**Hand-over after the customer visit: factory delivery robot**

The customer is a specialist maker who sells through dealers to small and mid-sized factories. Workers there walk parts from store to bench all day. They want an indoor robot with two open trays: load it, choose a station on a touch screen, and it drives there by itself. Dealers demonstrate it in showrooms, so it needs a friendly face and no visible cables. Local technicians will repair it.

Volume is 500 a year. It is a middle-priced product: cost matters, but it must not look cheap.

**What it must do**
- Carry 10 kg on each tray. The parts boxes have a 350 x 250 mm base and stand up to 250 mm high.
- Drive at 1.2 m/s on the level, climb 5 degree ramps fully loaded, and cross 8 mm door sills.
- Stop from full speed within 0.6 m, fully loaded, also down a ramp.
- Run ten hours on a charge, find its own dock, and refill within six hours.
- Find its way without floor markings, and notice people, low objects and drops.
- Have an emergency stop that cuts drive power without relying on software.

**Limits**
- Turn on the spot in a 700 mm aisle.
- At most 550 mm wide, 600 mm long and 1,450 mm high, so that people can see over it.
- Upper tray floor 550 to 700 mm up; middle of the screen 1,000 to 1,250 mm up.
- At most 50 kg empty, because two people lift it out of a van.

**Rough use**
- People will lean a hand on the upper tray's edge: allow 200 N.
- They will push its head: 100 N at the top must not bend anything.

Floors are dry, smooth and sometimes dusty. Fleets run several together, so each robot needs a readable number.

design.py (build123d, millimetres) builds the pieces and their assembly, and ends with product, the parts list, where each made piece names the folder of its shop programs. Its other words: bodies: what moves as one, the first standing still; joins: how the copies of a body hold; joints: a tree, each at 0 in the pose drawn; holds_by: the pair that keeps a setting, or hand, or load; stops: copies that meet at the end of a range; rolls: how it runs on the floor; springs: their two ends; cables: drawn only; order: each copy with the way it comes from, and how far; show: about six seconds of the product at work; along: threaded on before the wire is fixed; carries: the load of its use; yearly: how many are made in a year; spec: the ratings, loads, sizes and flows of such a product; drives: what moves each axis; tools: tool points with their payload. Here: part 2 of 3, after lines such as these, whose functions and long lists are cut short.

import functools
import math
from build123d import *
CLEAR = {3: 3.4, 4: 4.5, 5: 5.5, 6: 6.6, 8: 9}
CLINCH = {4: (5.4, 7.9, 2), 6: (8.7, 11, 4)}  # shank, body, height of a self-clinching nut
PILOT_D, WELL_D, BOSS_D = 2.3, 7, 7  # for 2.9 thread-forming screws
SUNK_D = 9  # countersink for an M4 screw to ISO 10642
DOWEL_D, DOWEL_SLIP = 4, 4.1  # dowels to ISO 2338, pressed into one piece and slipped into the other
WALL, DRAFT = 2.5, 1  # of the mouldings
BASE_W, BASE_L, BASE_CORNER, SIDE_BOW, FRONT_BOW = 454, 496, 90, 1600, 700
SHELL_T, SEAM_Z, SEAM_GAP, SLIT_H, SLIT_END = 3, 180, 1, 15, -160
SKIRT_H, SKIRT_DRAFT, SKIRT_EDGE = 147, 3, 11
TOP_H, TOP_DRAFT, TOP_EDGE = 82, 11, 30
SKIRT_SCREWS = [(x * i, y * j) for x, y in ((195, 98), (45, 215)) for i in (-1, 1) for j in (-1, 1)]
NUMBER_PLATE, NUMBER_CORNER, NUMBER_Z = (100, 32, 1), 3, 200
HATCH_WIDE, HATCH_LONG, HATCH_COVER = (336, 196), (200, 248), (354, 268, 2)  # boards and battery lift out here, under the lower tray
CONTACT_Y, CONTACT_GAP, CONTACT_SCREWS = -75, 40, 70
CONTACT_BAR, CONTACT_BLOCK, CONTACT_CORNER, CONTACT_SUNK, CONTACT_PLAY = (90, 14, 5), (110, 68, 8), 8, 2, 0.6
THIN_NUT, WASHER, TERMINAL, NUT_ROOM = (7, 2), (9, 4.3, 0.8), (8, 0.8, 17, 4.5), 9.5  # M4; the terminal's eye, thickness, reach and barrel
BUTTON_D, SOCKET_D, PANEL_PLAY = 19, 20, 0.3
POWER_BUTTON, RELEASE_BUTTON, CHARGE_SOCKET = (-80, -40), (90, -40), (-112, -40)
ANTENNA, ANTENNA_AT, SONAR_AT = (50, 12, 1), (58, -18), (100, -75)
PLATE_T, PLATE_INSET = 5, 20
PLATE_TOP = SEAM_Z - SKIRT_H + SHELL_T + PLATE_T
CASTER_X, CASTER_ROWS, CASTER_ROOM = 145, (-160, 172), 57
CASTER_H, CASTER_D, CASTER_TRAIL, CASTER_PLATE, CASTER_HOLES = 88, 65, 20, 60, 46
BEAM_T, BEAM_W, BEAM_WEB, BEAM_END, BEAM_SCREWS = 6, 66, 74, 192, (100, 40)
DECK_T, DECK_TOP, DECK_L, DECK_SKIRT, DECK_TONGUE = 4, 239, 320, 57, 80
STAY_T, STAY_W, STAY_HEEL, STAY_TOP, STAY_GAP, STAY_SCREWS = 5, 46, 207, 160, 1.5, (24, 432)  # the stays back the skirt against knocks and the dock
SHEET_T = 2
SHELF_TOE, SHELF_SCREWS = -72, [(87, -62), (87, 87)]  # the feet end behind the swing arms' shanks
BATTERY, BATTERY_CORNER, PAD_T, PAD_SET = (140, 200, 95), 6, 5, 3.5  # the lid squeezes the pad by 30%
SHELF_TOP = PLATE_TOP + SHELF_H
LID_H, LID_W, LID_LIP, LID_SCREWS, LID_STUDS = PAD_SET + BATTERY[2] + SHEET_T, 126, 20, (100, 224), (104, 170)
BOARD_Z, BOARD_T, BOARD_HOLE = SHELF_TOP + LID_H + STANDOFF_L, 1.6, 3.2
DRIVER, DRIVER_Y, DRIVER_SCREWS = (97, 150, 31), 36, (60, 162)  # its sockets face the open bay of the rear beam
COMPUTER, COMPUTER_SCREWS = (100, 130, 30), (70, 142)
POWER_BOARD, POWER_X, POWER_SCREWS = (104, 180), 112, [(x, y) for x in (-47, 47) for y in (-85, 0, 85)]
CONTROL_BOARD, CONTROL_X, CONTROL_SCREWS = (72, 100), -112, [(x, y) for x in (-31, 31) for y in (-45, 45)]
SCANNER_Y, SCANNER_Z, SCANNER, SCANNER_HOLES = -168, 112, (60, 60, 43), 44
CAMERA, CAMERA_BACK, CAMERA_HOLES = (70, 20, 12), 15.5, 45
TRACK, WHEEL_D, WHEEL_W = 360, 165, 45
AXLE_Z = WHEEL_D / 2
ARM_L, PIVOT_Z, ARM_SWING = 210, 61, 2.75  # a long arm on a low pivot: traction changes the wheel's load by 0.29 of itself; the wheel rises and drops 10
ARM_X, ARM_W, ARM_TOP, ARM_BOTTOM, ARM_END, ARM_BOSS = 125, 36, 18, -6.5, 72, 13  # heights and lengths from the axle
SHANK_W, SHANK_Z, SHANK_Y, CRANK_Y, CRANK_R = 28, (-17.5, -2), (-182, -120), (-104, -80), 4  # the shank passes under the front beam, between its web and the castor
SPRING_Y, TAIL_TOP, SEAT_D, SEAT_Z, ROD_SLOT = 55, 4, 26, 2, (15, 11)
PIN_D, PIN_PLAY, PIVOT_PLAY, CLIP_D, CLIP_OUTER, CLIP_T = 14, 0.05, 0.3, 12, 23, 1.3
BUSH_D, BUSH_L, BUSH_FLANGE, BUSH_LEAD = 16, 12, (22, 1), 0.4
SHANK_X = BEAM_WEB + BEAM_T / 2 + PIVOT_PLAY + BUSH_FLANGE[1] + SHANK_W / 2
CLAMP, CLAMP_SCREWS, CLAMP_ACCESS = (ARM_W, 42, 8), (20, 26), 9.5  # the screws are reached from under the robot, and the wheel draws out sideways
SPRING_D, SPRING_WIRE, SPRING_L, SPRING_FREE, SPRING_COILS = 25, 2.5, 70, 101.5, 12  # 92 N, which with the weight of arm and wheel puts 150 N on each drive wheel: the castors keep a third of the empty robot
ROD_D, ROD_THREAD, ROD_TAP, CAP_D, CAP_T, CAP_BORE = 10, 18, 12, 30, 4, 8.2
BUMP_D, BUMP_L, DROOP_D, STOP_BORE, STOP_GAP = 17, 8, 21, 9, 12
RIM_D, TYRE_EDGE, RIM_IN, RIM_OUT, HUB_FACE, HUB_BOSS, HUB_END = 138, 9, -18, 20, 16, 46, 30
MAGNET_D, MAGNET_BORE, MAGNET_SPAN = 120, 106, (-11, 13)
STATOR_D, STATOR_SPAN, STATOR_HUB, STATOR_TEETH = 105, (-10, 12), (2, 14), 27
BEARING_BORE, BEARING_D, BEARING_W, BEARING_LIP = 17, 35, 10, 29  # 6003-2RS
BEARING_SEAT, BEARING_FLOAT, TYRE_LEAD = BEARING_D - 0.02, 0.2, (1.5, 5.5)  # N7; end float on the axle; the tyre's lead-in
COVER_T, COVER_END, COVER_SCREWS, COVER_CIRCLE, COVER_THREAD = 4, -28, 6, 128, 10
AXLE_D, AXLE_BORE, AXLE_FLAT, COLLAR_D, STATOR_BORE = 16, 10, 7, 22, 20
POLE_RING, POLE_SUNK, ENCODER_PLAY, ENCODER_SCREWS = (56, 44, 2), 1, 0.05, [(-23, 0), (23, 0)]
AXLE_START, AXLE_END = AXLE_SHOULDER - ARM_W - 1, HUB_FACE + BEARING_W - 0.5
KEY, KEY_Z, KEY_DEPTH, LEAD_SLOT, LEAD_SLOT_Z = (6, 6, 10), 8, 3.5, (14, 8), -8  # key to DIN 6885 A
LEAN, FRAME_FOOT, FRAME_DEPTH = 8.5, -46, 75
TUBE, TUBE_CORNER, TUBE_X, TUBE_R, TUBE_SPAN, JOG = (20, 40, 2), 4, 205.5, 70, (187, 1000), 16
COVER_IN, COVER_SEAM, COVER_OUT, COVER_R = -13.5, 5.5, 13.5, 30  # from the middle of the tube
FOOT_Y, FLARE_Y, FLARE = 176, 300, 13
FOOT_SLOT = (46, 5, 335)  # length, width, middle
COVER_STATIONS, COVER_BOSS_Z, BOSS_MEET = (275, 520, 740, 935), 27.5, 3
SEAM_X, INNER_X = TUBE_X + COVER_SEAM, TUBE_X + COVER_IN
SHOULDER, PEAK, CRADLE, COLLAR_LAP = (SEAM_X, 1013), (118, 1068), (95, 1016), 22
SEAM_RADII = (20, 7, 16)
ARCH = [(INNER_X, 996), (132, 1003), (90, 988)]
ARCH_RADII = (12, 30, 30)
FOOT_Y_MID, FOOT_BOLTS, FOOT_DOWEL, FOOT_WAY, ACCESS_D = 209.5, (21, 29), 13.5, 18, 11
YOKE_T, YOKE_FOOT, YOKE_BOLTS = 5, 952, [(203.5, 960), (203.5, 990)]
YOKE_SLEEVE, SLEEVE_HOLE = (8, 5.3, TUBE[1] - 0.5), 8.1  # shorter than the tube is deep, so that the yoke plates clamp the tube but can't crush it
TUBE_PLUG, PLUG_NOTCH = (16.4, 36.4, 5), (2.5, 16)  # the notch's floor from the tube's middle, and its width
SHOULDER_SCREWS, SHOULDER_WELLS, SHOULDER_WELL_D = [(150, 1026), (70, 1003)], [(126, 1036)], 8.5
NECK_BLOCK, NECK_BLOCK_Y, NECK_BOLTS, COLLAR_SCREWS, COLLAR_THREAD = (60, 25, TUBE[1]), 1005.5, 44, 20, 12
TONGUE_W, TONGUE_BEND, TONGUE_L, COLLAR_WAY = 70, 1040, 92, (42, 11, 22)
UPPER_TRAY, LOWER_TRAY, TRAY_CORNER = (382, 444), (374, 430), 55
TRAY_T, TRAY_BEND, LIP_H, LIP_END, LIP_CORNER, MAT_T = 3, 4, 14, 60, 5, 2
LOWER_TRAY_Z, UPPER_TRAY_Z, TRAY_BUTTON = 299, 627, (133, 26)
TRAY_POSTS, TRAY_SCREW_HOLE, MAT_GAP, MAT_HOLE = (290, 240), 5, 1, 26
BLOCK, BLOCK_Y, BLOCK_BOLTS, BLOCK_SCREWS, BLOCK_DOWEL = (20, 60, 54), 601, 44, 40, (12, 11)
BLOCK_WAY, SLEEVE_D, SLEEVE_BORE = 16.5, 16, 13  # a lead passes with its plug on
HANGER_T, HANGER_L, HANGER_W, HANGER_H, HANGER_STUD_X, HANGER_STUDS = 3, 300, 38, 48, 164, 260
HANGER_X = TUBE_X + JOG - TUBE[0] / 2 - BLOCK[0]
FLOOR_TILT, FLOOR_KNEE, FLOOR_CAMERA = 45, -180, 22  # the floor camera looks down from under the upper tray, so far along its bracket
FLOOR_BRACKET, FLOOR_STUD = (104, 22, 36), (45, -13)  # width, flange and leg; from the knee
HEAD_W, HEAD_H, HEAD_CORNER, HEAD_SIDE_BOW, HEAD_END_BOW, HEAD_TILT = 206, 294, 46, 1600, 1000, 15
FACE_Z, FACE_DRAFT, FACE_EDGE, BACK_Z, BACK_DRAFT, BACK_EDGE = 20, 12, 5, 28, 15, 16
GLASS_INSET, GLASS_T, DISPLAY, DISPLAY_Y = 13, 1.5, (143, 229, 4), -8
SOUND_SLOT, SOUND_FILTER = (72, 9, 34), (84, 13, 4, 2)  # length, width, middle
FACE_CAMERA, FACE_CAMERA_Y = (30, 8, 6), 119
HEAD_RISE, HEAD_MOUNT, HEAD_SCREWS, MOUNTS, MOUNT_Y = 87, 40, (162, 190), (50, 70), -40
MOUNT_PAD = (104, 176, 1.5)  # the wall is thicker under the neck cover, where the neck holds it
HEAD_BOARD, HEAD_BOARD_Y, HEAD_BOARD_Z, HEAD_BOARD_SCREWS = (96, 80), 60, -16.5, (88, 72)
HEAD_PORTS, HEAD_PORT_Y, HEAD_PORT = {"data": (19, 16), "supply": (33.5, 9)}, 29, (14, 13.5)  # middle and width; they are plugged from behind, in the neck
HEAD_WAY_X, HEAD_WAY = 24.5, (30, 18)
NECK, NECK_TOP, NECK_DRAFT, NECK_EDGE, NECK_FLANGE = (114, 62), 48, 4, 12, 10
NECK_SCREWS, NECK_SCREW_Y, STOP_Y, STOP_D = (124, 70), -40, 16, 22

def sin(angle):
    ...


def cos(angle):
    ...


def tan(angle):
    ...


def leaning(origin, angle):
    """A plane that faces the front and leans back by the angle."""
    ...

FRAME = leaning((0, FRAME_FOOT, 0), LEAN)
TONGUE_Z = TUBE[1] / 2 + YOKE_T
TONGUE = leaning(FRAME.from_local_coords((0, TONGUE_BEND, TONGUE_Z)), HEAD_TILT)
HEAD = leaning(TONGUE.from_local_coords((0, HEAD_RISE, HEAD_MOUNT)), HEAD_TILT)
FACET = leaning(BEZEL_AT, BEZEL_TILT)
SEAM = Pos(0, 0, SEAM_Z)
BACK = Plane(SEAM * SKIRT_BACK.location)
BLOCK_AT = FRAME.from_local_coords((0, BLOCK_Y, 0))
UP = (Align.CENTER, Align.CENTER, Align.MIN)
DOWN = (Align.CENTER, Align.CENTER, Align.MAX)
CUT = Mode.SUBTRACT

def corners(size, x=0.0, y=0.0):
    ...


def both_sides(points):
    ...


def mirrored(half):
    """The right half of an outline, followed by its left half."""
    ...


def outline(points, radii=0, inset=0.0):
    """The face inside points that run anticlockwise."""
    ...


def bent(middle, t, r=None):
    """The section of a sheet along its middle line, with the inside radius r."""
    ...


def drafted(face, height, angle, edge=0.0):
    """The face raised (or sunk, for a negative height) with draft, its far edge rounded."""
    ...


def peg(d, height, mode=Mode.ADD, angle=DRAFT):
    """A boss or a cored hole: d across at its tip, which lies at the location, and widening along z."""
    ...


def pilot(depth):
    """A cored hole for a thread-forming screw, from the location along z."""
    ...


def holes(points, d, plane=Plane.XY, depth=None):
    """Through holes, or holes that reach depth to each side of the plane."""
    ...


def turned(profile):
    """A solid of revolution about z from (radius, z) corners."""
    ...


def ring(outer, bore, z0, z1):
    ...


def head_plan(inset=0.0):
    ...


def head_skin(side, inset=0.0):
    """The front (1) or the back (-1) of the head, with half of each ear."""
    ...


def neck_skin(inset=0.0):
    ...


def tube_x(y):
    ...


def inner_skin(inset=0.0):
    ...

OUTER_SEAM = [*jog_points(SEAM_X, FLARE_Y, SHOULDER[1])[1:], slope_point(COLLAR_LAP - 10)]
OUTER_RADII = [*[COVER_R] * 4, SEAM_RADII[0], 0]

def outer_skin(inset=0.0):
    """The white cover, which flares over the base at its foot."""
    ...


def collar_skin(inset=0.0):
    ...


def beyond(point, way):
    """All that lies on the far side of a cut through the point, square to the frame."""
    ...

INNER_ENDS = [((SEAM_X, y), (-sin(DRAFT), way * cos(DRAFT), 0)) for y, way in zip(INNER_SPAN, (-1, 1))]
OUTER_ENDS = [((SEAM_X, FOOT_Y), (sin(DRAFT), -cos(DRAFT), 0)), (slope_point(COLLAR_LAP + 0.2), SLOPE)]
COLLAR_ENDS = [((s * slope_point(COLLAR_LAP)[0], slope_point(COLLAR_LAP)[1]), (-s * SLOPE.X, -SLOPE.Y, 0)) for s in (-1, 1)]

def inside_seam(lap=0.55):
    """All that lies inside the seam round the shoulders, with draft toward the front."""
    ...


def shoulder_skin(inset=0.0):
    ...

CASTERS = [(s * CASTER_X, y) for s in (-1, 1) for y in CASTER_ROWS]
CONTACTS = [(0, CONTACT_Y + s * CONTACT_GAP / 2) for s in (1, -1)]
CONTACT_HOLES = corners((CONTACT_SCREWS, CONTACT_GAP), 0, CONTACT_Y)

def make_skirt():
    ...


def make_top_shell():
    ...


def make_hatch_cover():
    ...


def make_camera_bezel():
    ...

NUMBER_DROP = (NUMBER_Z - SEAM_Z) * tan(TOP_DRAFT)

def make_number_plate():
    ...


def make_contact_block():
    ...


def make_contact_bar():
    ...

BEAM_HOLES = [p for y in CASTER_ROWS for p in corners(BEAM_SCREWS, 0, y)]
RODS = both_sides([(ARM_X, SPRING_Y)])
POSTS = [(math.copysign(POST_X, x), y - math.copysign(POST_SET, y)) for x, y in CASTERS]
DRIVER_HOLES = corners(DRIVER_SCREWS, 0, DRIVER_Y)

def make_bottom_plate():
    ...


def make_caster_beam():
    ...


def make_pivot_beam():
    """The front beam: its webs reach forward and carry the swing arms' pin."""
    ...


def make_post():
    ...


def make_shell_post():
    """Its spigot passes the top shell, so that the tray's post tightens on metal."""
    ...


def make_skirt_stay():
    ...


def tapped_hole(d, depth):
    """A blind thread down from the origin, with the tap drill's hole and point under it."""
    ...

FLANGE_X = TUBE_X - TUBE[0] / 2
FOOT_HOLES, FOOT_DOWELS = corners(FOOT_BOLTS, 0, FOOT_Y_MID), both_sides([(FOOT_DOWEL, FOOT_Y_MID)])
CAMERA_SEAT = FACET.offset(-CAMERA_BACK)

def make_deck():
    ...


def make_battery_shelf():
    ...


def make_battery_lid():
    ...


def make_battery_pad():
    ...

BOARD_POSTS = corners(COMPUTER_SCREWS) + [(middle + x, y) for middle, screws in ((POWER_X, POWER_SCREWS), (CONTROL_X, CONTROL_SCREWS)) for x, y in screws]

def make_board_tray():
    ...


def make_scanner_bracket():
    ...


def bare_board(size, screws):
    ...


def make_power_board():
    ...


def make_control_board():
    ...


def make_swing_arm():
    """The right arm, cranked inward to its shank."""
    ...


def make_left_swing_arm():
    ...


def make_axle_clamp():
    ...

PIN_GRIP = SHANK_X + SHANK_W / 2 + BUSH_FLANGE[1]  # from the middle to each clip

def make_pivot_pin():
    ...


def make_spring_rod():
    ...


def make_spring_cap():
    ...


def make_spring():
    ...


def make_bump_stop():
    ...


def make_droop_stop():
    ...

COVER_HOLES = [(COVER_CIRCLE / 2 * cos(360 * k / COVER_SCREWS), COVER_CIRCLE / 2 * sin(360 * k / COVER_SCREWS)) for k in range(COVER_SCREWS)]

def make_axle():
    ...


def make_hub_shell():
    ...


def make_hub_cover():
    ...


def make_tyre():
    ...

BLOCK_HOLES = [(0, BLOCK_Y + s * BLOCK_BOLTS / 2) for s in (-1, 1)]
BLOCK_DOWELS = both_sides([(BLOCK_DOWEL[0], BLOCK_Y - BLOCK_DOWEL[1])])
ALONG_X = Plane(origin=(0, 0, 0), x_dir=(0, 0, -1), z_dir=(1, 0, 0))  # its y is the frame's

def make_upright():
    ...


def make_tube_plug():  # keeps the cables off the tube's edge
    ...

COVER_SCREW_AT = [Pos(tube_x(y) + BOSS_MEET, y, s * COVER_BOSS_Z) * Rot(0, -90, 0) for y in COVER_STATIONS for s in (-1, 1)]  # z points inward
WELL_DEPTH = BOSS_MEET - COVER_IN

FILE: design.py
def make_inner_cover():
    with BuildPart() as cover:
        add(inner_skin())
        add(inner_skin(WALL), mode=CUT)
        add([beyond(*end) for end in INNER_ENDS], mode=CUT)
        with Locations(COVER_SCREW_AT):
            peg(WELL_D + 3, WELL_DEPTH - 1)
            with Locations((0, 0, WALL)):
                peg(WELL_D - 0.5, WELL_DEPTH, CUT)
            Cylinder(CLEAR[3] / 2, 2 * WALL, mode=CUT)
        for y in COVER_STATIONS:  # saddles that sit on the tube
            saddle = Plane(origin=(tube_x(y) + COVER_IN + 1, y, 0), x_dir=(0, 0, -1), z_dir=(1, 0, 0))
            add(saddle * drafted(Face.make_rect(TUBE[1] + 7, 2), 12, DRAFT))
            add(saddle.offset(14.5) * drafted(Face.make_rect(TUBE[1] + 0.6, 6), -12, DRAFT), mode=CUT)
        with BuildSketch(ALONG_X):
            with Locations((0, BLOCK_Y)):
                RectangleRounded(BLOCK[2] + 1, BLOCK[1] + 1, 0.8)
        extrude(amount=BASE_W, mode=CUT)
    return cover.part


def outside_seam():
    """All that lies outside the seam of the white cover; at its foot the seam steps out over the skirt."""
    lap, far = BASE_W / 2 + 0.5, PEAK[1] + 100
    points = [(lap, 0), (lap, FOOT_Y + 12), (SEAM_X, FOOT_Y + 28), *OUTER_SEAM, (0, far), (BASE_W, far), (BASE_W, 0)]
    return Solid.extrude(Pos(0, 0, -BASE_W) * outline(points, [0, 0, 0, *OUTER_RADII, 0, 0, 0]), (0, 0, 2 * BASE_W))


def make_outer_cover():
    reach, seam = COVER_OUT - BOSS_MEET, outside_seam()
    with BuildPart() as cover:
        add(outer_skin())
        add(outer_skin(WALL), mode=CUT)
        add(seam, mode=Mode.INTERSECT)
        add([beyond(*end) for end in OUTER_ENDS], mode=CUT)
        for s in (-1, 1):  # the flare keeps the frame's depth
            with Locations(Plane(origin=(SEAM_X, FLARE_Y, s * (FRAME_DEPTH / 2 + 0.01)), x_dir=(0, 1, 0), z_dir=(sin(DRAFT), 0, s * cos(DRAFT)))):
                Box(FLARE_Y, 60, 5, align=(Align.MAX, Align.CENTER, Align.MIN), mode=CUT)
        for y, at in zip([y for y in COVER_STATIONS for _ in "ab"], COVER_SCREW_AT):
            flare = FLARE * max(FLARE_Y - y, 0) / (FLARE_Y - FOOT_Y)
            with Locations(at * Rot(180, 0, 0)):
                peg(BOSS_D - 1, reach + flare - 1.5)
                pilot(reach - WALL + 0.4)
        with BuildSketch(ALONG_X):
            with Locations((0, FOOT_SLOT[2])):
                SlotOverall(*FOOT_SLOT[:2], rotation=90)
        extrude(amount=BASE_W, mode=CUT)
    return cover.part


def yoke_plan():
    outer = [(SEAM_X + 1, YOKE_FOOT), (SEAM_X + 1, SHOULDER[1]), PEAK, (CRADLE[0], CRADLE[1] + 3)]
    inner = [(ARCH[2][0] - 1, ARCH[2][1] + 4), (ARCH[1][0] - 1, ARCH[1][1] + 4), (INNER_X + 4, ARCH[0][1] + 4), (INNER_X + 4, YOKE_FOOT)]
    radii = [*ARCH_RADII[::-1][:2], ARCH_RADII[0] + 4, 2, 2, *SEAM_RADII]
    return outline(mirrored(inner + outer), radii + radii[::-1])


NECK_HOLES = both_sides([(NECK_BOLTS / 2, NECK_BLOCK_Y)])
YOKE_HOLES = both_sides(YOKE_BOLTS) + NECK_HOLES
MOUNT_AT = corners(MOUNTS, 0, MOUNT_Y)


def make_front_yoke():
    tongue = Plane(FRAME.location.inverse() * TONGUE.location)
    knee = (TONGUE_Z - YOKE_T / 2, TONGUE_BEND - YOKE_T / 2 * tan((HEAD_TILT - LEAN) / 2))
    tip = tongue.from_local_coords((0, TONGUE_L, -YOKE_T / 2))
    with BuildPart() as yoke:
        extrude(Pos(0, 0, TUBE[1] / 2) * yoke_plan(), YOKE_T)
        extrude(Plane.ZY * bent([(knee[0], CRADLE[1]), knee, (tip.Z, tip.Y)], YOKE_T), TONGUE_W / 2, both=True)
        holes(YOKE_HOLES, 5)
        holes(both_sides(SHOULDER_SCREWS), CLEAR[3])
        holes([(x, y + HEAD_RISE) for x, y in MOUNT_AT], CLEAR[4], tongue, 2 * YOKE_T)
    return yoke.part


def make_rear_yoke():
    with BuildPart() as yoke:
        extrude(Pos(0, 0, -TONGUE_Z) * yoke_plan(), YOKE_T)
        holes(YOKE_HOLES, CLEAR[5])
        holes(both_sides(SHOULDER_WELLS), 4)
        holes(both_sides(SHOULDER_SCREWS), CLEAR[6])  # a driver reaches the front shell's screws
    return yoke.part


COLLAR_HOLES = both_sides([(COLLAR_SCREWS / 2, 0)])
NECK_BLOCK_TOP = NECK_BLOCK_Y + NECK_BLOCK[1] / 2
COLLAR_TOP = CRADLE[1] + COVER_OUT - COVER_SEAM
ALONG_Y = Plane(origin=(0, 0, 0), x_dir=(1, 0, 0), z_dir=(0, 1, 0))  # its y points back


def make_neck_block():
    with BuildPart() as block:
        Box(*NECK_BLOCK)
        holes(both_sides([(NECK_BOLTS / 2, 0)]), CLEAR[5])
        with Locations([ALONG_Y.offset(NECK_BLOCK[1] / 2) * Pos(*p) for p in COLLAR_HOLES]):
            add(tapped_hole(4, COLLAR_THREAD), mode=CUT)
    return block.part


def shoulder_shell():
    with BuildPart() as shell:
        add(shoulder_skin())
        add(shoulder_skin(WALL), mode=CUT)
        add(inside_seam(), mode=Mode.INTERSECT)
    return shell.part


SHOULDER_ROOM = FRAME_DEPTH / 2 - TONGUE_Z


def make_shoulder_front():
    with BuildPart() as shell:
        add(shoulder_shell())
        with Locations([(x, y, TONGUE_Z) for x, y in both_sides(SHOULDER_SCREWS)]):
            peg(BOSS_D - 1, SHOULDER_ROOM - 1)
            pilot(SHOULDER_ROOM - WALL)
    return shell.part


def make_shoulder_back():
    with BuildPart() as shell:
        add(shoulder_shell())
        with Locations([(x, y, TONGUE_Z) for x, y in both_sides(SHOULDER_WELLS)]):
            peg(SHOULDER_WELL_D + 4, SHOULDER_ROOM - 1)
            with Locations((0, 0, WALL)):
                peg(SHOULDER_WELL_D, SHOULDER_ROOM, CUT)
            Cylinder(CLEAR[4] / 2, 2 * WALL, mode=CUT)
    return shell.part


def make_collar():
    with BuildPart() as collar:
        add(collar_skin())
        add(collar_skin(WALL), mode=CUT)
        add([beyond(*end) for end in COLLAR_ENDS], mode=CUT)
        with Locations([ALONG_Y.offset(NECK_BLOCK_TOP) * Pos(*p) for p in COLLAR_HOLES]):
            peg(8.5, COLLAR_TOP - NECK_BLOCK_TOP - 1)
            Cylinder(CLEAR[4] / 2, 20, mode=CUT)
        with BuildSketch(ALONG_Y.offset(COLLAR_TOP)):  # ways for the neck and the cables
            with Locations((0, 8 - TONGUE_Z)):
                RectangleRounded(TONGUE_W + 2, 18, 1)
            with Locations(both_sides([(COLLAR_WAY[0] + 2, 2)])):
                SlotOverall(COLLAR_WAY[2], COLLAR_WAY[1], rotation=90)
        extrude(amount=-WALL, mode=CUT)
    return collar.part


# Trays

LIP_ROOT = TRAY_T + TRAY_BEND
HANGER_HOLES = corners((2 * HANGER_STUD_X, HANGER_STUDS), 0, BLOCK_AT.Y)
CAMERA_STUDS = both_sides([(FLOOR_STUD[0], FLOOR_KNEE + FLOOR_STUD[1])])


def tray_plan(size, relief):
    """The tray's floor, cut back along the four lips and by relief beyond their ends."""
    with BuildSketch() as plan:
        RectangleRounded(*size, TRAY_CORNER)
        with GridLocations(size[0], 0, 2, 1):
            Rectangle(2 * LIP_ROOT, size[1] - 2 * (LIP_END - relief), mode=CUT)
        with GridLocations(0, size[1], 1, 2):
            Rectangle(size[0] - 2 * (LIP_END - relief), 2 * LIP_ROOT, mode=CUT)
    return plan.sketch


def lipped_tray(size):
    with BuildPart() as tray:
        extrude(tray_plan(size, TRAY_T), TRAY_T)
        for plane, across, along in ((Plane.XZ, *size), (Plane.YZ, *size[::-1])):
            lip = (across - TRAY_T) / 2
            extrude(plane * bent(mirrored([(lip, LIP_H), (lip, TRAY_T / 2)]), TRAY_T, TRAY_BEND), along / 2 - LIP_END, both=True)
            with Locations([plane * Pos(i * lip, TRAY_T / 2, j * (along / 2 - LIP_END + TRAY_T / 2)) for i in (-1, 1) for j in (-1, 1)]):
                Box(2 * (LIP_ROOT + TRAY_T / 2), 2 * TRAY_T, TRAY_T, mode=CUT)
        fillet(tray.edges().group_by(Axis.Z)[-1].group_by(SortBy.LENGTH)[0], LIP_CORNER)
    return tray.part


def make_upper_tray():
    with BuildPart() as tray:
        add(lipped_tray(UPPER_TRAY))
        holes(HANGER_HOLES, 5)
        holes(CAMERA_STUDS, 4)
        holes([TRAY_BUTTON], BUTTON_D + PANEL_PLAY)
    return tray.part


def make_lower_tray():
    with BuildPart() as tray:
        add(lipped_tray(LOWER_TRAY))
        with Locations([(x, y, TRAY_T) for x, y in corners(TRAY_POSTS)]):
            CounterSinkHole(TRAY_SCREW_HOLE / 2, SUNK_D / 2, counter_sink_angle=90)
    return tray.part


def make_upper_mat():
    with BuildPart() as mat:
        extrude(tray_plan(UPPER_TRAY, MAT_GAP), MAT_T)
        holes([TRAY_BUTTON], MAT_HOLE)
    return mat.part


def make_lower_mat():
    with BuildPart() as mat:
        extrude(tray_plan(LOWER_TRAY, MAT_GAP), MAT_T)
    return mat.part


HANGER_DROP = UPPER_TRAY_Z - BLOCK_AT.Z
HANGER_DOWELS = both_sides([(BLOCK_DOWEL[0], BLOCK_DOWEL[1] - HANGER_DROP)])


def make_tray_bracket():
    side = mirrored([(34, -HANGER_H), (HANGER_L / 2, -18), (HANGER_L / 2, 5)])
    with BuildPart() as bracket:
        extrude(Plane.XZ * bent([(-HANGER_W, -HANGER_T / 2), (-HANGER_T / 2, -HANGER_T / 2), (-HANGER_T / 2, -HANGER_H)], HANGER_T), HANGER_L / 2, both=True)
        extrude(Plane.YZ * outline(side, (20, 4, 0, 0, 4, 20)), HANGER_W, both=True, mode=Mode.INTERSECT)
        holes([(HANGER_STUD_X - HANGER_X, s * HANGER_STUDS / 2) for s in (-1, 1)], CLEAR[5])
        holes(both_sides([(BLOCK_SCREWS / 2, -HANGER_DROP)]), CLEAR[6], Plane.YZ)
        holes(HANGER_DOWELS, DOWEL_SLIP, Plane.YZ)
        holes([(0, -HANGER_DROP)], BLOCK_WAY, Plane.YZ)
    return bracket.part


def levelled(points):
    """Level places on the leaning block."""
    return [(x * cos(LEAN) - y * sin(LEAN), x * sin(LEAN) + y * cos(LEAN)) for x, y in points]


BLOCK_TAPS = [(0, s * BLOCK_BOLTS / 2) for s in (-1, 1)] + levelled(both_sides([(BLOCK_SCREWS / 2, 0)]))
BLOCK_REAMED = [(x, y - BLOCK_Y) for x, y in BLOCK_DOWELS] + levelled(both_sides([BLOCK_DOWEL]))


def make_tray_block():
    with BuildPart() as block:
        Box(*BLOCK)
        holes(BLOCK_TAPS, 6, ALONG_X)
        holes(BLOCK_REAMED, DOWEL_D, ALONG_X)
        holes([(0, 0)], SLEEVE_D, ALONG_X)
    return block.part


def down_the_leg(length):
    return (length * cos(FLOOR_TILT), -SHEET_T / 2 - length * sin(FLOOR_TILT))


FLOOR_SEAT = leaning((0, *down_the_leg(FLOOR_CAMERA)), -FLOOR_TILT).offset(SHEET_T / 2)


def make_camera_bracket():
    width, flange, leg = FLOOR_BRACKET
    with BuildPart() as bracket:
        extrude(Plane.YZ * bent([(-flange, -SHEET_T / 2), down_the_leg(0), down_the_leg(leg)], SHEET_T), width / 2, both=True)
        fillet([e for e in bracket.edges() if abs(e.length - SHEET_T) < 0.01], 4)
        holes(both_sides([FLOOR_STUD]), CLEAR[4])
        holes(both_sides([(CAMERA_HOLES / 2, 0)]), CLEAR[3], FLOOR_SEAT, 2 * SHEET_T)
    return bracket.part


# Head

GLASS_Z = FACE_Z - GLASS_T
SPIGOT = 1.5  # the front's bosses enter the back's by this much
NECK_SCREW_AT = corners(NECK_SCREWS, 0, NECK_SCREW_Y)
HEAD_BOARD_AT = corners(HEAD_BOARD_SCREWS, 0, HEAD_BOARD_Y)
MOUNT_INSERT, INSERT_HOLE = (5, 8), (5, 4.78)  # M4 heat-set insert for a hole of 5, without its knurl; mouth and floor of the cored hole


def sound_slots():
    return [drafted(Pos(s * HEAD_W / 2, SOUND_SLOT[2]) * Face.make_rect(20, SOUND_SLOT[0]), SOUND_SLOT[1], 5) for s in (-1, 1)]


def make_head_front():
    with BuildPart() as head:
        add(head_skin(1))
        add(head_skin(1, WALL), mode=CUT)
        add(drafted(Pos(0, 0, GLASS_Z) * head_plan(GLASS_INSET - 3), -WALL, 30))  # the ledge under the glass
        extrude(Pos(0, 0, GLASS_Z) * head_plan(GLASS_INSET - 1), GLASS_T, mode=CUT)
        with BuildSketch():
            with Locations((0, DISPLAY_Y)):
                RectangleRounded(DISPLAY[0] + 2, DISPLAY[1] + 2, 1)
            with Locations((0, FACE_CAMERA_Y)):
                RectangleRounded(FACE_CAMERA[0] + 2, FACE_CAMERA[1] + 2, 1)
        extrude(amount=FACE_Z, mode=CUT)
        with Locations(corners(HEAD_SCREWS)):
            peg(BOSS_D - 1, GLASS_Z - 1)
            pilot(GLASS_Z - WALL)
        add(sound_slots(), mode=CUT)
    return head.part


def make_sound_filter():
    with BuildPart() as foam:
        with BuildSketch():
            RectangleRounded(*SOUND_FILTER[:2], SOUND_FILTER[3])
        extrude(amount=SOUND_FILTER[2])
    return foam.part


def make_head_back():
    with BuildPart() as head:
        add(head_skin(-1))
        add(head_skin(-1, WALL), mode=CUT)
        add(drafted(Pos(0, MOUNT_Y, WALL - BACK_Z) * outline(mirrored([(MOUNT_PAD[0] / 2, -MOUNT_PAD[1] / 2), (MOUNT_PAD[0] / 2, MOUNT_PAD[1] / 2)]), 10), MOUNT_PAD[2], 45))
        with Locations([Pos(x, y) * Rot(180, 0, 0) for x, y in corners(HEAD_SCREWS)]):
            with Locations((0, 0, -SPIGOT)):
                peg(WELL_D + 3, BACK_Z + SPIGOT - 2)
            with Locations((0, 0, WALL)):
                peg(WELL_D - 0.5, BACK_Z, CUT)
            Cylinder((BOSS_D - 0.6) / 2, SPIGOT, align=DOWN, mode=CUT)
            Cylinder(CLEAR[3] / 2, 2 * WALL, mode=CUT)
        with Locations([(x, y, -HEAD_MOUNT) for x, y in MOUNT_AT]):
            peg(2 * MOUNT_INSERT[0], HEAD_MOUNT - BACK_Z + 1)
            Cone(INSERT_HOLE[0] / 2, INSERT_HOLE[1] / 2, HEAD_MOUNT - BACK_Z, align=UP, mode=CUT)
        with Locations((0, MOUNT_Y, -HEAD_MOUNT)):  # the sprue's stub, cut level with the bosses
            peg(4, HEAD_MOUNT - BACK_Z + 1)
        with Locations([Pos(x, y, HEAD_BOARD_Z) * Rot(180, 0, 0) for x, y in HEAD_BOARD_AT + NECK_SCREW_AT]):
            peg(BOSS_D - 1, BACK_Z + HEAD_BOARD_Z - 1)
            pilot(BACK_Z + HEAD_BOARD_Z - WALL + 0.5)
        holes(NECK_SCREW_AT, PILOT_D - 0.1)
        with BuildSketch():
            with Locations((HEAD_WAY_X, HEAD_PORT_Y)):
                RectangleRounded(*HEAD_WAY, 2)
        extrude(amount=-BACK_Z, mode=CUT)
    return head.part


def under_collar():
    """What lies below the neck cover's foot, in the head's coordinates."""
    return HEAD.location.inverse() * FRAME.location * Pos(0, COLLAR_TOP + 0.5, 0) * Solid.make_box(400, 150, 400, Plane((-200, -150, -200)))


def make_neck_cover():
    flange = outline(mirrored([(NECK[0] / 2, -HEAD_H / 2), (NECK[0] / 2, NECK_TOP)]), 2 * NECK_EDGE + 6, -NECK_FLANGE)
    with BuildPart() as cover:
        add(neck_skin())
        extrude(Pos(0, 0, -BACK_Z) * flange, -WALL)
        add(neck_skin(WALL), mode=CUT)
        add(under_collar(), mode=CUT)
        holes(NECK_SCREW_AT, CLEAR[3])
        holes([(0, STOP_Y)], STOP_D + PANEL_PLAY)
    return cover.part


# Standard parts


def hexagon(across_flats, z0, z1):
    return Solid.extrude(Pos(0, 0, z0) * outline([(across_flats / 2 / cos(30) * cos(60 * k), across_flats / 2 / cos(30) * sin(60 * k)) for k in range(6)]), (0, 0, z1 - z0))


@functools.cache
def make_screw(name):
    standard, size = name.split()
    d, length = map(float, size.lstrip("M").split("x"))
    r = d / 2
    shank = [(0, -length), (r - 0.1 * d, -length), (r, 0.1 * d - length)]
    if standard == "ISO4762":
        head, top = {4: 3.5, 5: 4.25, 6: 5}[d], d
        profile = [(r, 0), (head, 0), (head, 0.9 * top), (head - 0.08 * d, top)]
    elif standard == "ISO7380":
        head, top = {4: 3.8, 5: 4.75, 6: 5.25}[d], 0.55 * d
        profile = [(r, 0), (head, 0), (head, 0.15 * top), (0.85 * head, 0.5 * top), (0.45 * head, top)]
    elif standard == "ISO10642":
        head, top = 1.12 * d, 0
        profile = [(r, r - head), (head, 0)]
    else:
        head, top = 0.94 * d, 0.8 * d
        profile = [(r, 0), (head, 0), (head, 0.5 * top), (0.6 * head, top)]
    if standard == "TAPPING":
        shank = [(0, -length), (0.3, -length), (r, 0.8 * d - length)]
    with BuildPart() as screw:
        add(turned([*shank, *profile, (0, top)]))
        if standard in ("ISO7045", "TAPPING"):
            with Locations([Pos(0, 0, top) * Rot(0, 0, a) for a in (0, 90)]):
                Box(0.9 * d, 0.2 * d, 0.4 * d, align=DOWN, mode=CUT)
        else:
            add(hexagon((0.8 if standard == "ISO4762" else 0.62) * d, top - 0.4 * d, top), mode=CUT)
    return screw.part


def make_lock_nut(d):
    flats, body, top = {4: (7, 3.2, 5), 5: (8, 4.7, 6.2), 8: (13, 6.8, 9.2)}[d]
    with BuildPart() as nut:
        add(hexagon(flats, 0, body))
        Cylinder(0.46 * flats, top, align=UP)
        holes([(0, 0)], d)
    return nut.part


def make_thin_nut():
    with BuildPart() as nut:
        add(hexagon(THIN_NUT[0], 0, THIN_NUT[1]))
        holes([(0, 0)], 4)
    return nut.part


def make_ring_terminal():
    eye, t, reach, barrel = TERMINAL
    with BuildPart() as terminal:
        with BuildSketch():
            Circle(eye / 2)
            Rectangle(barrel - 1, reach - 6, align=(Align.CENTER, Align.MIN))
            Circle(WASHER[1] / 2, mode=CUT)
        extrude(amount=t)
        add(ALONG_Y * Pos(0, -barrel / 2) * ring(barrel, 3, reach - 8, reach))
    return terminal.part


def make_dowel(length):
    r = DOWEL_D / 2
    return turned([(0, 0), (r - 0.4, 0), (r, 0.4), (r, length - 0.4), (r - 0.4, length), (0, length)])


def make_clinch_nut(d):
    shank, body, height = CLINCH[d]
    return turned([(d / 2, -0.9), (shank / 2, -0.9), (shank / 2, 0), (body / 2, 0), (body / 2, height), (d / 2, height)])


def make_stud(d, length):
    return turned([(0, 0), (d / 2, 0), (d / 2, length - 0.5), (d / 2 - 0.5, length), (0, length)])


def make_clip():
    with BuildPart() as clip:
        add(ring(CLIP_OUTER, CLIP_D, 0, CLIP_T))
        with Locations((CLIP_D, 0)):
            Box(2 * CLIP_D, 0.82 * CLIP_D, 4, mode=CUT)
    return clip.part


def make_tray_post():
    with BuildPart() as post:
        add(hexagon(8, 0, TRAY_POST_L))
        Cylinder(2, 10, align=DOWN)
        with Locations((0, 0, TRAY_POST_L)):
            Cylinder(2, 10, align=DOWN, mode=CUT)
    return post.part


def make_bush():
    flange, t = BUSH_FLANGE
    bore, seat = PIN_D / 2 + 0.02, BUSH_D / 2 + 0.02  # s7 in H7
    return turned([(bore, t - BUSH_L), (seat, t - BUSH_L), (seat, 0), (flange / 2, 0), (flange / 2, t), (bore, t)])


def make_cable_bush(hole, bore, length):
    seat = hole / 2 + 0.15
    return turned([(bore / 2, -length), (seat, -length), (seat, 0), (seat + 1.5, 0), (seat + 1.5, 1.5), (bore / 2, 1.5)])


def make_lead_grommet():
    with BuildPart() as grommet:
        with BuildSketch(Plane.XZ.offset(-COLLAR_D / 2)):
            SlotOverall(*LEAD_SLOT, rotation=90)
            SlotOverall(LEAD_SLOT[0] - 1.5, LEAD_SLOT[1] - 1.5, rotation=90, mode=CUT)
        extrude(amount=5)
    return grommet.part


def make_key():
    with BuildPart() as key:
        with BuildSketch(Plane.XZ):
            SlotOverall(KEY[2], KEY[0], rotation=90)
        extrude(amount=KEY[1])
    return key.part


# Bought units

WEB_T, LEAD_R, MOTOR_LEAD_D, GAUGE_X = 4, 20, 6, -22


def make_stator():
    (z0, z1), yoke = STATOR_SPAN, 34
    with BuildPart() as stator:
        add(ring(2 * yoke, 2 * yoke - 8, z0, z1))
        add(ring(2 * yoke - 4, STATOR_BORE, STATOR_HUB[0], STATOR_HUB[0] + WEB_T))
        add(ring(34, STATOR_BORE, *STATOR_HUB))
        with Locations((0, 0, (z0 + z1) / 2)):
            with PolarLocations(yoke - 1, STATOR_TEETH):  # wound teeth
                Box(14, 7, z1 - z0 + 6, align=(Align.MIN, Align.CENTER, Align.CENTER))
                with Locations((14, 0)):
                    Box(STATOR_D / 2 - yoke - 13.3, 10, z1 - z0, align=(Align.MIN, Align.CENTER, Align.CENTER))
        Box(KEY[0], STATOR_BORE / 2 + 2.8, 60, align=(Align.CENTER, Align.MAX, Align.CENTER), mode=CUT)
        holes(ENCODER_SCREWS, 3)
    return stator.part


def make_encoder_board():
    z = STATOR_HUB[0]
    with BuildPart() as board:
        add(ring(58, COLLAR_D + 2 * ENCODER_PLAY, z - BOARD_T, z))  # centred on the axle's collar
        holes(ENCODER_SCREWS, BOARD_HOLE)
        with Locations((0, -25, z - BOARD_T)):  # read head
            Box(10, 6, HUB_FACE + POLE_SUNK - POLE_RING[2] + z - BOARD_T - 1, align=DOWN)
        with Locations((0, LEAD_R + 4, z - BOARD_T)):  # terminals of the phases and sensors
            Box(16, 8, 8, align=DOWN)
    return board.part


def make_caster_mount():
    with BuildPart() as mount:
        with BuildSketch():
            RectangleRounded(CASTER_PLATE, CASTER_PLATE, 6)
        extrude(amount=-3)
        Cylinder(22, 11, align=DOWN)
        Cylinder(5, 17, align=DOWN)
        holes(corners((CASTER_HOLES, CASTER_HOLES)), CLEAR[6])
    return mount.part


CASTER_DROP = CASTER_H - CASTER_D / 2


def make_caster_fork():
    stem = [(-16, -14), (-10, -30), (CASTER_TRAIL - 6, -CASTER_DROP - 11), (CASTER_TRAIL + 14, -CASTER_DROP - 7), (20, -14)]
    with BuildPart() as fork:
        add(turned([(0, -19), (19, -19), (22, -16), (22, -11.1), (0, -11.1)]))
        extrude(Plane.YZ * outline(stem, (0, 10, 9, 9, 0)), 4.5, both=True)
        Cylinder(5.05, 17.1, align=DOWN, mode=CUT)
        holes([(CASTER_TRAIL, -CASTER_DROP)], 8.1, Plane.YZ)
    return fork.part


def make_caster_wheel():
    r = CASTER_D / 2
    half = [(4, 4.7), (r - 2, 4.7), (r, 7), (r, 15.5), (r - 2, 18), (r - 8, 18), (r - 9, 15), (9, 15), (8, 18), (0, 18)]
    return turned([(x, -z) for x, z in half[::-1]] + half)


def make_battery():
    with BuildPart() as pack:
        with BuildSketch():
            RectangleRounded(*BATTERY[:2], BATTERY_CORNER)
        extrude(amount=BATTERY[2])
        fillet(pack.edges().group_by(Axis.Z)[-1], 3)
        with Locations((0, BATTERY[1] / 2, BATTERY[2] / 2)):  # XT60 socket
            Box(17, 8, 9, mode=CUT)
        with Locations((GAUGE_X, BATTERY[1] / 2, BATTERY[2] / 2)):  # data socket
            Box(10, 8, 6, mode=CUT)
    return pack.part


def finned_case(size, screws, tab, d):
    """A ribbed aluminium case on a flange."""
    with BuildPart() as case:
        Box(*size, align=UP)
        Box(screws[0] + 14, screws[1] + 10, tab, align=UP)
        with Locations((0, 0, size[2])):
            with GridLocations(10, 0, 9, 1):
                Box(5, size[1], 4, align=DOWN, mode=CUT)
        holes(corners(screws), d)
    return case.part


DRIVER_PORT_Z, PORT = 18, 4
DRIVER_PORTS = {"right": (-36, 22), "control": (-17, 10), "enable": (-4, 8), "supply": (13, 16), "left": (36, 22)}  # middle and width
COMPUTER_PORTS = {"head": (32, -1, 14), "scanner": (10, -1, 14), "camera": (-12, -1, 14), "floor camera": (-34, -1, 14),
                  "supply": (12, 1, 18), "control": (-12, 1, 18), "aerial 1": (-32, 1, 12), "aerial 2": (32, 1, 12)}


def make_motor_driver():
    with BuildPart() as driver:
        add(finned_case(DRIVER, DRIVER_SCREWS, 2, CLEAR[4]))
        for x, width in DRIVER_PORTS.values():
            with Locations((x, DRIVER[1] / 2, DRIVER_PORT_Z)):
                Box(width, 2 * PORT, 12, mode=CUT)
    return driver.part


def make_computer():
    with BuildPart() as computer:
        add(finned_case(COMPUTER, COMPUTER_SCREWS, BOARD_T, CLEAR[3]))
        with Locations([(x, way * COMPUTER[1] / 2, z) for x, way, z in COMPUTER_PORTS.values()]):
            Box(12, 2 * PORT, 9, mode=CUT)
    return computer.part


def make_scanner():
    with BuildPart() as scanner:
        with BuildSketch():
            RectangleRounded(*SCANNER[:2], 6)
        extrude(amount=SCANNER[2])
        add(turned([(0, SCANNER[2]), (27, SCANNER[2]), (24, 76), (21, 80), (0, 80)]))
        with Locations(corners((SCANNER_HOLES, SCANNER_HOLES))):
            Cylinder(1.5, 6, align=UP, mode=CUT)
        with Locations([(x, SCANNER[1] / 2, 18) for x in (-10, 10)]):
            Box(12, 2 * PORT, 9, mode=CUT)
    return scanner.part


def make_depth_camera():
    with BuildPart() as camera:
        with BuildSketch():
            RectangleRounded(*CAMERA[:2], 4)
        extrude(amount=CAMERA[2])
        with Locations([(x, 0, CAMERA[2]) for x in (-20, -6, 20)]):
            Cylinder(4, 0.6, align=DOWN, mode=CUT)
        with Locations(both_sides([(CAMERA_HOLES / 2, 0)])):
            Cylinder(1.5, 7, align=UP, mode=CUT)
    return camera.part


BARREL_L, STOP_L = 26, 36


def make_button(bezel):
    r = BUTTON_D / 2
    return turned([(0, -BARREL_L), (r - 2, -BARREL_L), (r - 2, -16), (r, -16), (r, 0), (bezel / 2, 0), (bezel / 2, 2), (bezel / 2 - 1.5, 3.5), (6.5, 3.5), (6.5, 2.5), (6, 2.5), (6, 3), (0, 3)])


def make_sonar():
    r = BUTTON_D / 2
    return turned([(0, -BARREL_L), (r - 2, -BARREL_L), (r - 2, -16), (r, -16), (r, 0), (r + 2, 0), (r + 2, 1), (r, 2), (7.5, 2), (7.5, 1.5), (0, 1.5)])


def make_charge_socket():
    r = SOCKET_D / 2
    return turned([(0, -BARREL_L), (r - 2, -BARREL_L), (r - 2, -16), (r, -16), (r, 0), (r + 2, 0), (r + 2, 2), (r - 0.5, 2), (r - 0.5, 7), (r - 2, 7), (r - 2, -2), (0, -2)])


def make_stop_button():
    r = STOP_D / 2
    return turned([(0, -STOP_L), (r - 1, -STOP_L), (r - 1, -16), (r, -16), (r, 0), (r + 4, 0), (r + 4, 6), (r - 1, 8), (r - 1, 14), (20, 14), (20, 21), (16, 25), (0, 27)])


def make_panel_nut(d):
    with BuildPart() as nut:
        add(hexagon(d + 4, -3, 0))
        holes([(0, 0)], d)
    return nut.part


def make_slab(size, corner=1):
    with BuildPart() as slab:
        with BuildSketch():
            RectangleRounded(*size[:2], corner)
        extrude(amount=size[2])
    return slab.part


def make_glass():
    with BuildPart() as glass:
        extrude(head_plan(GLASS_INSET), GLASS_T)
    return glass.part


def make_head_board():
    with BuildPart() as board:
        add(bare_board(HEAD_BOARD, corners(HEAD_BOARD_SCREWS)))
        Box(40, 34, 9, align=UP)  # the processor under its heat sink
        for x, width in HEAD_PORTS.values():
            with Locations((x, HEAD_PORT_Y - HEAD_BOARD_Y, 0)):
                Box(width, *HEAD_PORT, align=DOWN)
        with Locations([(x, HEAD_BOARD[1] / 2 - 3, 0) for x in (-14, 10)] + [(s * (HEAD_BOARD[0] / 2 - 3), 0, 0) for s in (-1, 1)]):
            Box(6, 6, 6, align=UP)
    return board.part


# Places. Copies 1 are on the robot's right (-x), copies 2 on its left (+x)

SIDES, FLIP, TURN = (-1, 1), Rot(180, 0, 0), Rot(0, 180, 0)
ON_FRAME, ON_HEAD, ON_BACK = FRAME.location, HEAD.location, BACK.location
HALVES = [ON_FRAME * TURN, ON_FRAME]
ARMS = [Pos(s * ARM_X, 0, AXLE_Z) for s in SIDES]

PIVOTS = [Pos(s * SHANK_X, -ARM_L, PIVOT_Z) for s in SIDES]
HUBS = [Plane(origin=(s * TRACK / 2, 0, AXLE_Z), x_dir=(0, s, 0), z_dir=(s, 0, 0)).location for s in SIDES]
PIN_AT = Pos(0, -ARM_L, PIVOT_Z)
BEAMS = [Pos(0, CASTER_ROWS[0], PLATE_TOP), Pos(0, CASTER_ROWS[1], PLATE_TOP) * Rot(0, 0, 180)]
PLATE_Z, BEAM_TOP, LID_TOP, SHELL_TOP = PLATE_TOP - PLATE_T, CASTER_H + BEAM_T, SHELF_TOP + LID_H, SEAM_Z + TOP_H
HATCH_TOP = SHELL_TOP + HATCH_COVER[2]
TRAY_POST_L = LOWER_TRAY_Z - HATCH_TOP
OUTWARD = Rot(0, 90, 0)
HANGERS = [Pos(s * HANGER_X, BLOCK_AT.Y, UPPER_TRAY_Z) * Rot(0, 0, 90 - 90 * s) for s in SIDES]
NUMBER_AT = leaning((0, NUMBER_DROP - BASE_L / 2, NUMBER_Z), TOP_DRAFT).location
STOP_AT = ON_HEAD * Pos(0, STOP_Y, -BACK_Z - NECK[1]) * FLIP
SLOT_BOW = math.degrees(math.asin(SOUND_SLOT[2] / HEAD_SIDE_BOW))
FILTERS = [ON_HEAD * Rot(0, 0, 90 - 90 * s) * Pos(HEAD_W / 2 - HEAD_SIDE_BOW, 0) * Rot(0, 0, s * SLOT_BOW) * Pos(HEAD_SIDE_BOW - WALL / cos(FACE_DRAFT), 0)
           * Rot(0, -90 - FACE_DRAFT, 0) * Pos(SOUND_FILTER[1] / 2 + 1, 0) * Rot(0, 0, 90) for s in SIDES]
TRAY_BUTTON_AT = Pos(*TRAY_BUTTON, UPPER_TRAY_Z + TRAY_T)
CAMERA_BRACKET_AT = Pos(0, FLOOR_KNEE, UPPER_TRAY_Z)
FLOOR_VIEW = Plane(CAMERA_BRACKET_AT * FLOOR_SEAT.location)
# A thin nut locks each screw to its bar. On the live screws the terminal lies between two nuts, so that no contact pressure passes through plastic.
BAR_Z, WASHER_Z = CONTACT_BLOCK[2] - CONTACT_SUNK, -SHELL_T - WASHER[2]
LIVE_SCREWS, PLAIN_SCREWS, TERMINAL_Z = CONTACT_HOLES[:2], CONTACT_HOLES[2:], WASHER_Z - THIN_NUT[1]


def at(points, z, plane=Location(), turn=Location()):
    return [plane * Pos(x, y, z) * turn for x, y in points]


def across(points, x):
    """Places on the uprights' walls, both sides, z pointing outward."""
    return [half * Pos(x, y, z) * OUTWARD for half in HALVES for z, y in points]


# Each kind of screw: its standard and its places. Machine screws without a lock nut have a locking patch to DIN 267-28, which their names leave out
SCREWS = {
    "Cover screw": ("ISO10642 M4x12", [p for hub in HUBS for p in at(COVER_HOLES, RIM_IN - COVER_T, hub, FLIP)]),
    "Encoder screw": ("ISO7045 M3x5", [p for hub in HUBS for p in at(ENCODER_SCREWS, STATOR_HUB[0] - BOARD_T, hub, FLIP)]),
    "Clamp screw": ("ISO4762 M5x20", [p for arm in ARMS for p in at(corners(CLAMP_SCREWS), -AXLE_FLAT - CLAMP[2], arm, FLIP)]),
    "Rod screw": ("ISO7380 M6x14", at(RODS, PLATE_Z, turn=FLIP)),
    "Caster screw": ("ISO4762 M6x10", [p for c in CASTERS for p in at(corners((CASTER_HOLES, CASTER_HOLES), *c), CASTER_H - 3, turn=FLIP)]),
    "Post screw": ("ISO7380 M6x16", at(POSTS, CASTER_H, turn=FLIP) + at(POSTS, DECK_TOP)),
    "Front beam screw": ("ISO4762 M5x14", at(BEAM_HOLES[:4], PLATE_TOP + BEAM_T + SHEET_T)),
    "Rear beam screw": ("ISO4762 M5x12", at(BEAM_HOLES[4:], PLATE_TOP + BEAM_T)),
    "Stay screw": ("ISO4762 M5x12", at(corners(STAY_SCREWS), PLATE_TOP + STAY_T)),
    "Shell post screw": ("ISO4762 M4x12", at(corners(TRAY_POSTS), DECK_TOP - DECK_T, turn=FLIP)),
    "Driver screw": ("ISO4762 M4x8", at(DRIVER_HOLES, PLATE_TOP + 2)),
    "Shelf screw": ("ISO4762 M5x8", at(both_sides(SHELF_SCREWS), PLATE_TOP + SHEET_T)),
    "Lid screw": ("ISO4762 M4x8", at(corners(LID_SCREWS), SHELF_TOP + SHEET_T)),
    "Board screw": ("ISO7045 M3x6", at(BOARD_POSTS, BOARD_Z + BOARD_T)),
    "Scanner screw": ("ISO7045 M3x6", at(corners((SCANNER_HOLES, SCANNER_HOLES), 0, SCANNER_Y), SCANNER_Z - SHEET_T, turn=FLIP)),
    "Camera screw": ("ISO7045 M3x8", at(both_sides([(CAMERA_HOLES / 2, 0)]), -DECK_T, CAMERA_SEAT.location, FLIP)),
    "Floor camera screw": ("ISO7045 M3x6", at(both_sides([(CAMERA_HOLES / 2, 0)]), -SHEET_T, FLOOR_VIEW.location, FLIP)),
    "Skirt screw": ("ISO7380 M4x8", at(SKIRT_SCREWS, SEAM_Z - SKIRT_H, turn=FLIP)),
    "Contact screw": ("ISO10642 M4x25", at(CONTACT_HOLES, BAR_Z + CONTACT_BAR[2], ON_BACK)),
    "Foot screw": ("ISO4762 M6x12", across(FOOT_HOLES, FLANGE_X + TUBE[2])),
    "Block screw": ("ISO4762 M6x12", across(BLOCK_HOLES, FLANGE_X + JOG + TUBE[2])),
    "Hanger screw": ("ISO7380 M6x12", [h * Pos(-HANGER_T, s * BLOCK_SCREWS / 2, -HANGER_DROP) * Rot(0, -90, 0) for h in HANGERS for s in SIDES]),
    "Yoke screw": ("ISO4762 M5x50", at(YOKE_HOLES, -TONGUE_Z, ON_FRAME, FLIP)),
    "Upright cover screw": ("TAPPING 2.9x9.5", [half * p * Pos(0, 0, WALL) for half in HALVES for p in COVER_SCREW_AT]),
    "Shoulder front screw": ("TAPPING 2.9x13", at(both_sides(SHOULDER_SCREWS), TUBE[1] / 2, ON_FRAME, FLIP)),
    "Shoulder back screw": ("ISO4762 M4x8", at(both_sides(SHOULDER_WELLS), -TONGUE_Z - WALL, ON_FRAME, FLIP)),
    "Collar screw": ("ISO7380 M4x16", at(COLLAR_HOLES, COLLAR_TOP, ON_FRAME * ALONG_Y.location)),
    "Neck screw": ("ISO4762 M4x12", at(MOUNT_AT, -HEAD_MOUNT - YOKE_T, ON_HEAD, FLIP)),
    "Head screw": ("TAPPING 2.9x13", at(corners(HEAD_SCREWS), -WALL, ON_HEAD, FLIP)),
    "Head board screw": ("TAPPING 2.9x9.5", at(HEAD_BOARD_AT, HEAD_BOARD_Z + BOARD_T, ON_HEAD)),
    "Neck cover screw": ("TAPPING 2.9x9.5", at(NECK_SCREW_AT, -BACK_Z - WALL, ON_HEAD, FLIP)),
    "Lower tray screw": ("ISO10642 M4x10", at(corners(TRAY_POSTS), LOWER_TRAY_Z + TRAY_T)),
}


def placed(piece, places):
    return [place * piece for place in places]


def screws(name):
    return placed(make_screw(SCREWS[name][0]), SCREWS[name][1])


if __name__ == "__main__":
    bearing_places = [hub * Pos(0, 0, z) for hub in HUBS for z in (-HUB_FACE - BEARING_W, HUB_FACE + BEARING_FLOAT)]
    spring_seats = at(RODS, AXLE_Z + SEAT_Z)
    assembly = Compound(children=[
        Pos(0, 0, PLATE_Z) * make_bottom_plate(),  # Bottom plate-1
        BEAMS[0] * make_pivot_beam(),  # Pivot beam-1
        BEAMS[1] * make_caster_beam(),  # Caster beam-1
        *placed(make_post(), at(POSTS, BEAM_TOP)),  # Post
        Pos(0, 0, DECK_TOP) * make_deck(),  # Deck-1
        *placed(make_skirt_stay(), [Pos(0, 0, PLATE_TOP) * Rot(0, 0, a) for a in (180, 0)]),  # Skirt stay
        Pos(0, 0, PLATE_TOP) * make_battery_shelf(),  # Battery shelf-1
        Pos(0, 0, SHELF_TOP) * make_battery_pad(),  # Battery pad-1
        Pos(0, 0, SHELF_TOP + PAD_SET) * make_battery(),  # Battery-1
        Pos(0, 0, SHELF_TOP) * make_battery_lid(),  # Battery lid-1
        Pos(0, 0, LID_TOP) * make_board_tray(),  # Board tray-1
        Pos(POWER_X, 0, BOARD_Z) * make_power_board(),  # Power board-1
        Pos(CONTROL_X, 0, BOARD_Z) * make_control_board(),  # Control board-1
        Pos(0, 0, BOARD_Z) * make_computer(),  # Navigation computer-1
        Pos(0, DRIVER_Y, PLATE_TOP) * make_motor_driver(),  # Motor driver-1
        BEAMS[0] * Pos(0, 0, BEAM_T) * make_scanner_bracket(),  # Scanner bracket-1
        Pos(0, SCANNER_Y, SCANNER_Z) * make_scanner(),  # Laser scanner-1
        *placed(make_depth_camera(), [CAMERA_SEAT.location, FLOOR_VIEW.location]),  # Depth camera
        *placed(make_caster_mount(), at(CASTERS, CASTER_H)),  # Caster mount
        *placed(make_caster_fork(), at(CASTERS, CASTER_H)),  # Caster fork
        *placed(make_caster_wheel(), at(CASTERS, CASTER_D / 2, Pos(0, CASTER_TRAIL), OUTWARD)),  # Caster wheel
        ARMS[0] * make_swing_arm(),  # Swing arm-1
        ARMS[1] * make_left_swing_arm(),  # Left swing arm-1
        *placed(make_bush(), [p * Rot(0, s * 90, 0) * Pos(0, 0, SHANK_W / 2) for p in PIVOTS for s in SIDES]),  # Pivot bush
        PIN_AT * OUTWARD * make_pivot_pin(),  # Pivot pin-1
        *placed(make_clip(), [PIN_AT * Rot(0, s * 90, 0) * Pos(0, 0, PIN_GRIP) * Rot(0, 0, 90) for s in SIDES]),  # Pivot clip
        *placed(make_axle_clamp(), [arm * Pos(0, 0, -AXLE_FLAT - CLAMP[2]) for arm in ARMS]),  # Axle clamp
        *placed(make_spring_rod(), at(RODS, PLATE_TOP)),  # Spring rod
        *placed(make_droop_stop(), at(RODS, PLATE_TOP)),  # Droop stop
        *placed(make_spring(), spring_seats),  # Spring
        *placed(make_bump_stop(), [p * Pos(0, 0, STOP_GAP) for p in spring_seats]),  # Bump stop
        *placed(make_spring_cap(), [p * Pos(0, 0, SPRING_L) for p in spring_seats]),  # Spring cap
        *placed(make_lock_nut(8), [p * Pos(0, 0, SPRING_L + CAP_T) for p in spring_seats]),  # Rod nut
        *placed(make_axle(), HUBS),  # Axle
        *placed(make_key(), [hub * Pos(0, KEY_DEPTH - STATOR_BORE / 2, KEY_Z) for hub in HUBS]),  # Stator key
        *placed(make_lead_grommet(), [hub * Pos(0, 0, LEAD_SLOT_Z) for hub in HUBS]),  # Lead grommet
        *placed(make_cable_bush(AXLE_BORE, MOTOR_LEAD_D, 10), [hub * Pos(0, 0, AXLE_START) * FLIP for hub in HUBS]),  # Axle bush
        *placed(make_stator(), HUBS),  # Stator
        *placed(make_encoder_board(), HUBS),  # Encoder board
        *placed(ring(22.8, BEARING_BORE, 0, BEARING_W), bearing_places),  # Bearing inner ring
        *placed(ring(BEARING_D, 23.2, 0, BEARING_W), bearing_places),  # Bearing outer ring
        *placed(make_hub_shell(), HUBS),  # Hub shell
        *placed(ring(MAGNET_D - 0.1, MAGNET_BORE, *MAGNET_SPAN), HUBS),  # Magnet ring
        *placed(make_hub_cover(), HUBS),  # Hub cover
        *placed(ring(*POLE_RING[:2], 0, POLE_RING[2]), [hub * Pos(0, 0, -HUB_FACE - POLE_SUNK) for hub in HUBS]),  # Encoder ring
        *placed(make_tyre(), HUBS),  # Tyre
        SEAM * make_skirt(),  # Skirt-1
        SEAM * make_top_shell(),  # Top shell-1
        FACET.location * make_camera_bezel(),  # Camera bezel-1
        NUMBER_AT * make_number_plate(),  # Number plate-1
        ON_BACK * Pos(0, CONTACT_Y) * make_contact_block(),  # Contact block-1
        *placed(make_contact_bar(), at(CONTACTS, BAR_Z, ON_BACK)),  # Contact bar
        *placed(make_thin_nut(), at(CONTACT_HOLES, BAR_Z, ON_BACK, FLIP) + at(LIVE_SCREWS, WASHER_Z, ON_BACK, FLIP)),  # Contact thin nut
        *placed(ring(*WASHER[:2], 0, WASHER[2]), at(CONTACT_HOLES, WASHER_Z, ON_BACK)),  # Contact washer
        *placed(make_ring_terminal(), at(LIVE_SCREWS, TERMINAL_Z, ON_BACK, TURN)),  # Ring terminal
        *placed(make_lock_nut(4), at(LIVE_SCREWS, TERMINAL_Z - TERMINAL[1], ON_BACK, FLIP) + at(PLAIN_SCREWS, WASHER_Z, ON_BACK, FLIP)),  # Contact nut
        ON_BACK * Pos(*POWER_BUTTON) * make_button(22),  # Power switch-1
        ON_BACK * Pos(*RELEASE_BUTTON) * make_button(22),  # Release button-1
        TRAY_BUTTON_AT * make_button(25),  # Tray button-1
        *placed(make_panel_nut(BUTTON_D), [*at([POWER_BUTTON, RELEASE_BUTTON], -SHELL_T, ON_BACK), TRAY_BUTTON_AT * Pos(0, 0, -TRAY_T)]),  # Button nut
        *placed(make_sonar(), at(both_sides([SONAR_AT]), 0, ON_BACK)),  # Sonar
        *placed(make_panel_nut(BUTTON_D), at(both_sides([SONAR_AT]), -SHELL_T, ON_BACK)),  # Sonar nut
        ON_BACK * Pos(*CHARGE_SOCKET) * make_charge_socket(),  # Charge socket-1
        ON_BACK * Pos(*CHARGE_SOCKET, -SHELL_T) * make_panel_nut(SOCKET_D),  # Socket nut-1
        *placed(make_slab(ANTENNA), at(both_sides([ANTENNA_AT]), -SHELL_T, ON_BACK, FLIP)),  # Antenna
        *placed(make_shell_post(), at(corners(TRAY_POSTS), DECK_TOP)),  # Shell post
        Pos(0, 0, SHELL_TOP) * make_hatch_cover(),  # Hatch cover-1
        *placed(make_tray_post(), at(corners(TRAY_POSTS), HATCH_TOP)),  # Tray post
        *placed(make_upright(), HALVES),  # Upright
        *placed(make_dowel(2 * DECK_T), across(FOOT_DOWELS, FLANGE_X - DECK_T)),  # Foot dowel
        *placed(make_cable_bush(FOOT_WAY, 15, DECK_T + TUBE[2]), [p * FLIP for p in across([(0, FOOT_Y_MID)], FLANGE_X - DECK_T)]),  # Foot bush
        *placed(make_tube_plug(), [half * ALONG_Y.offset(TUBE_SPAN[1] - TUBE_PLUG[2]).location * Pos(TUBE_X, 0) for half in HALVES]),  # Tube plug
        *placed(ring(*YOKE_SLEEVE[:2], -YOKE_SLEEVE[2] / 2, YOKE_SLEEVE[2] / 2), at(both_sides(YOKE_BOLTS), 0, ON_FRAME)),  # Yoke sleeve
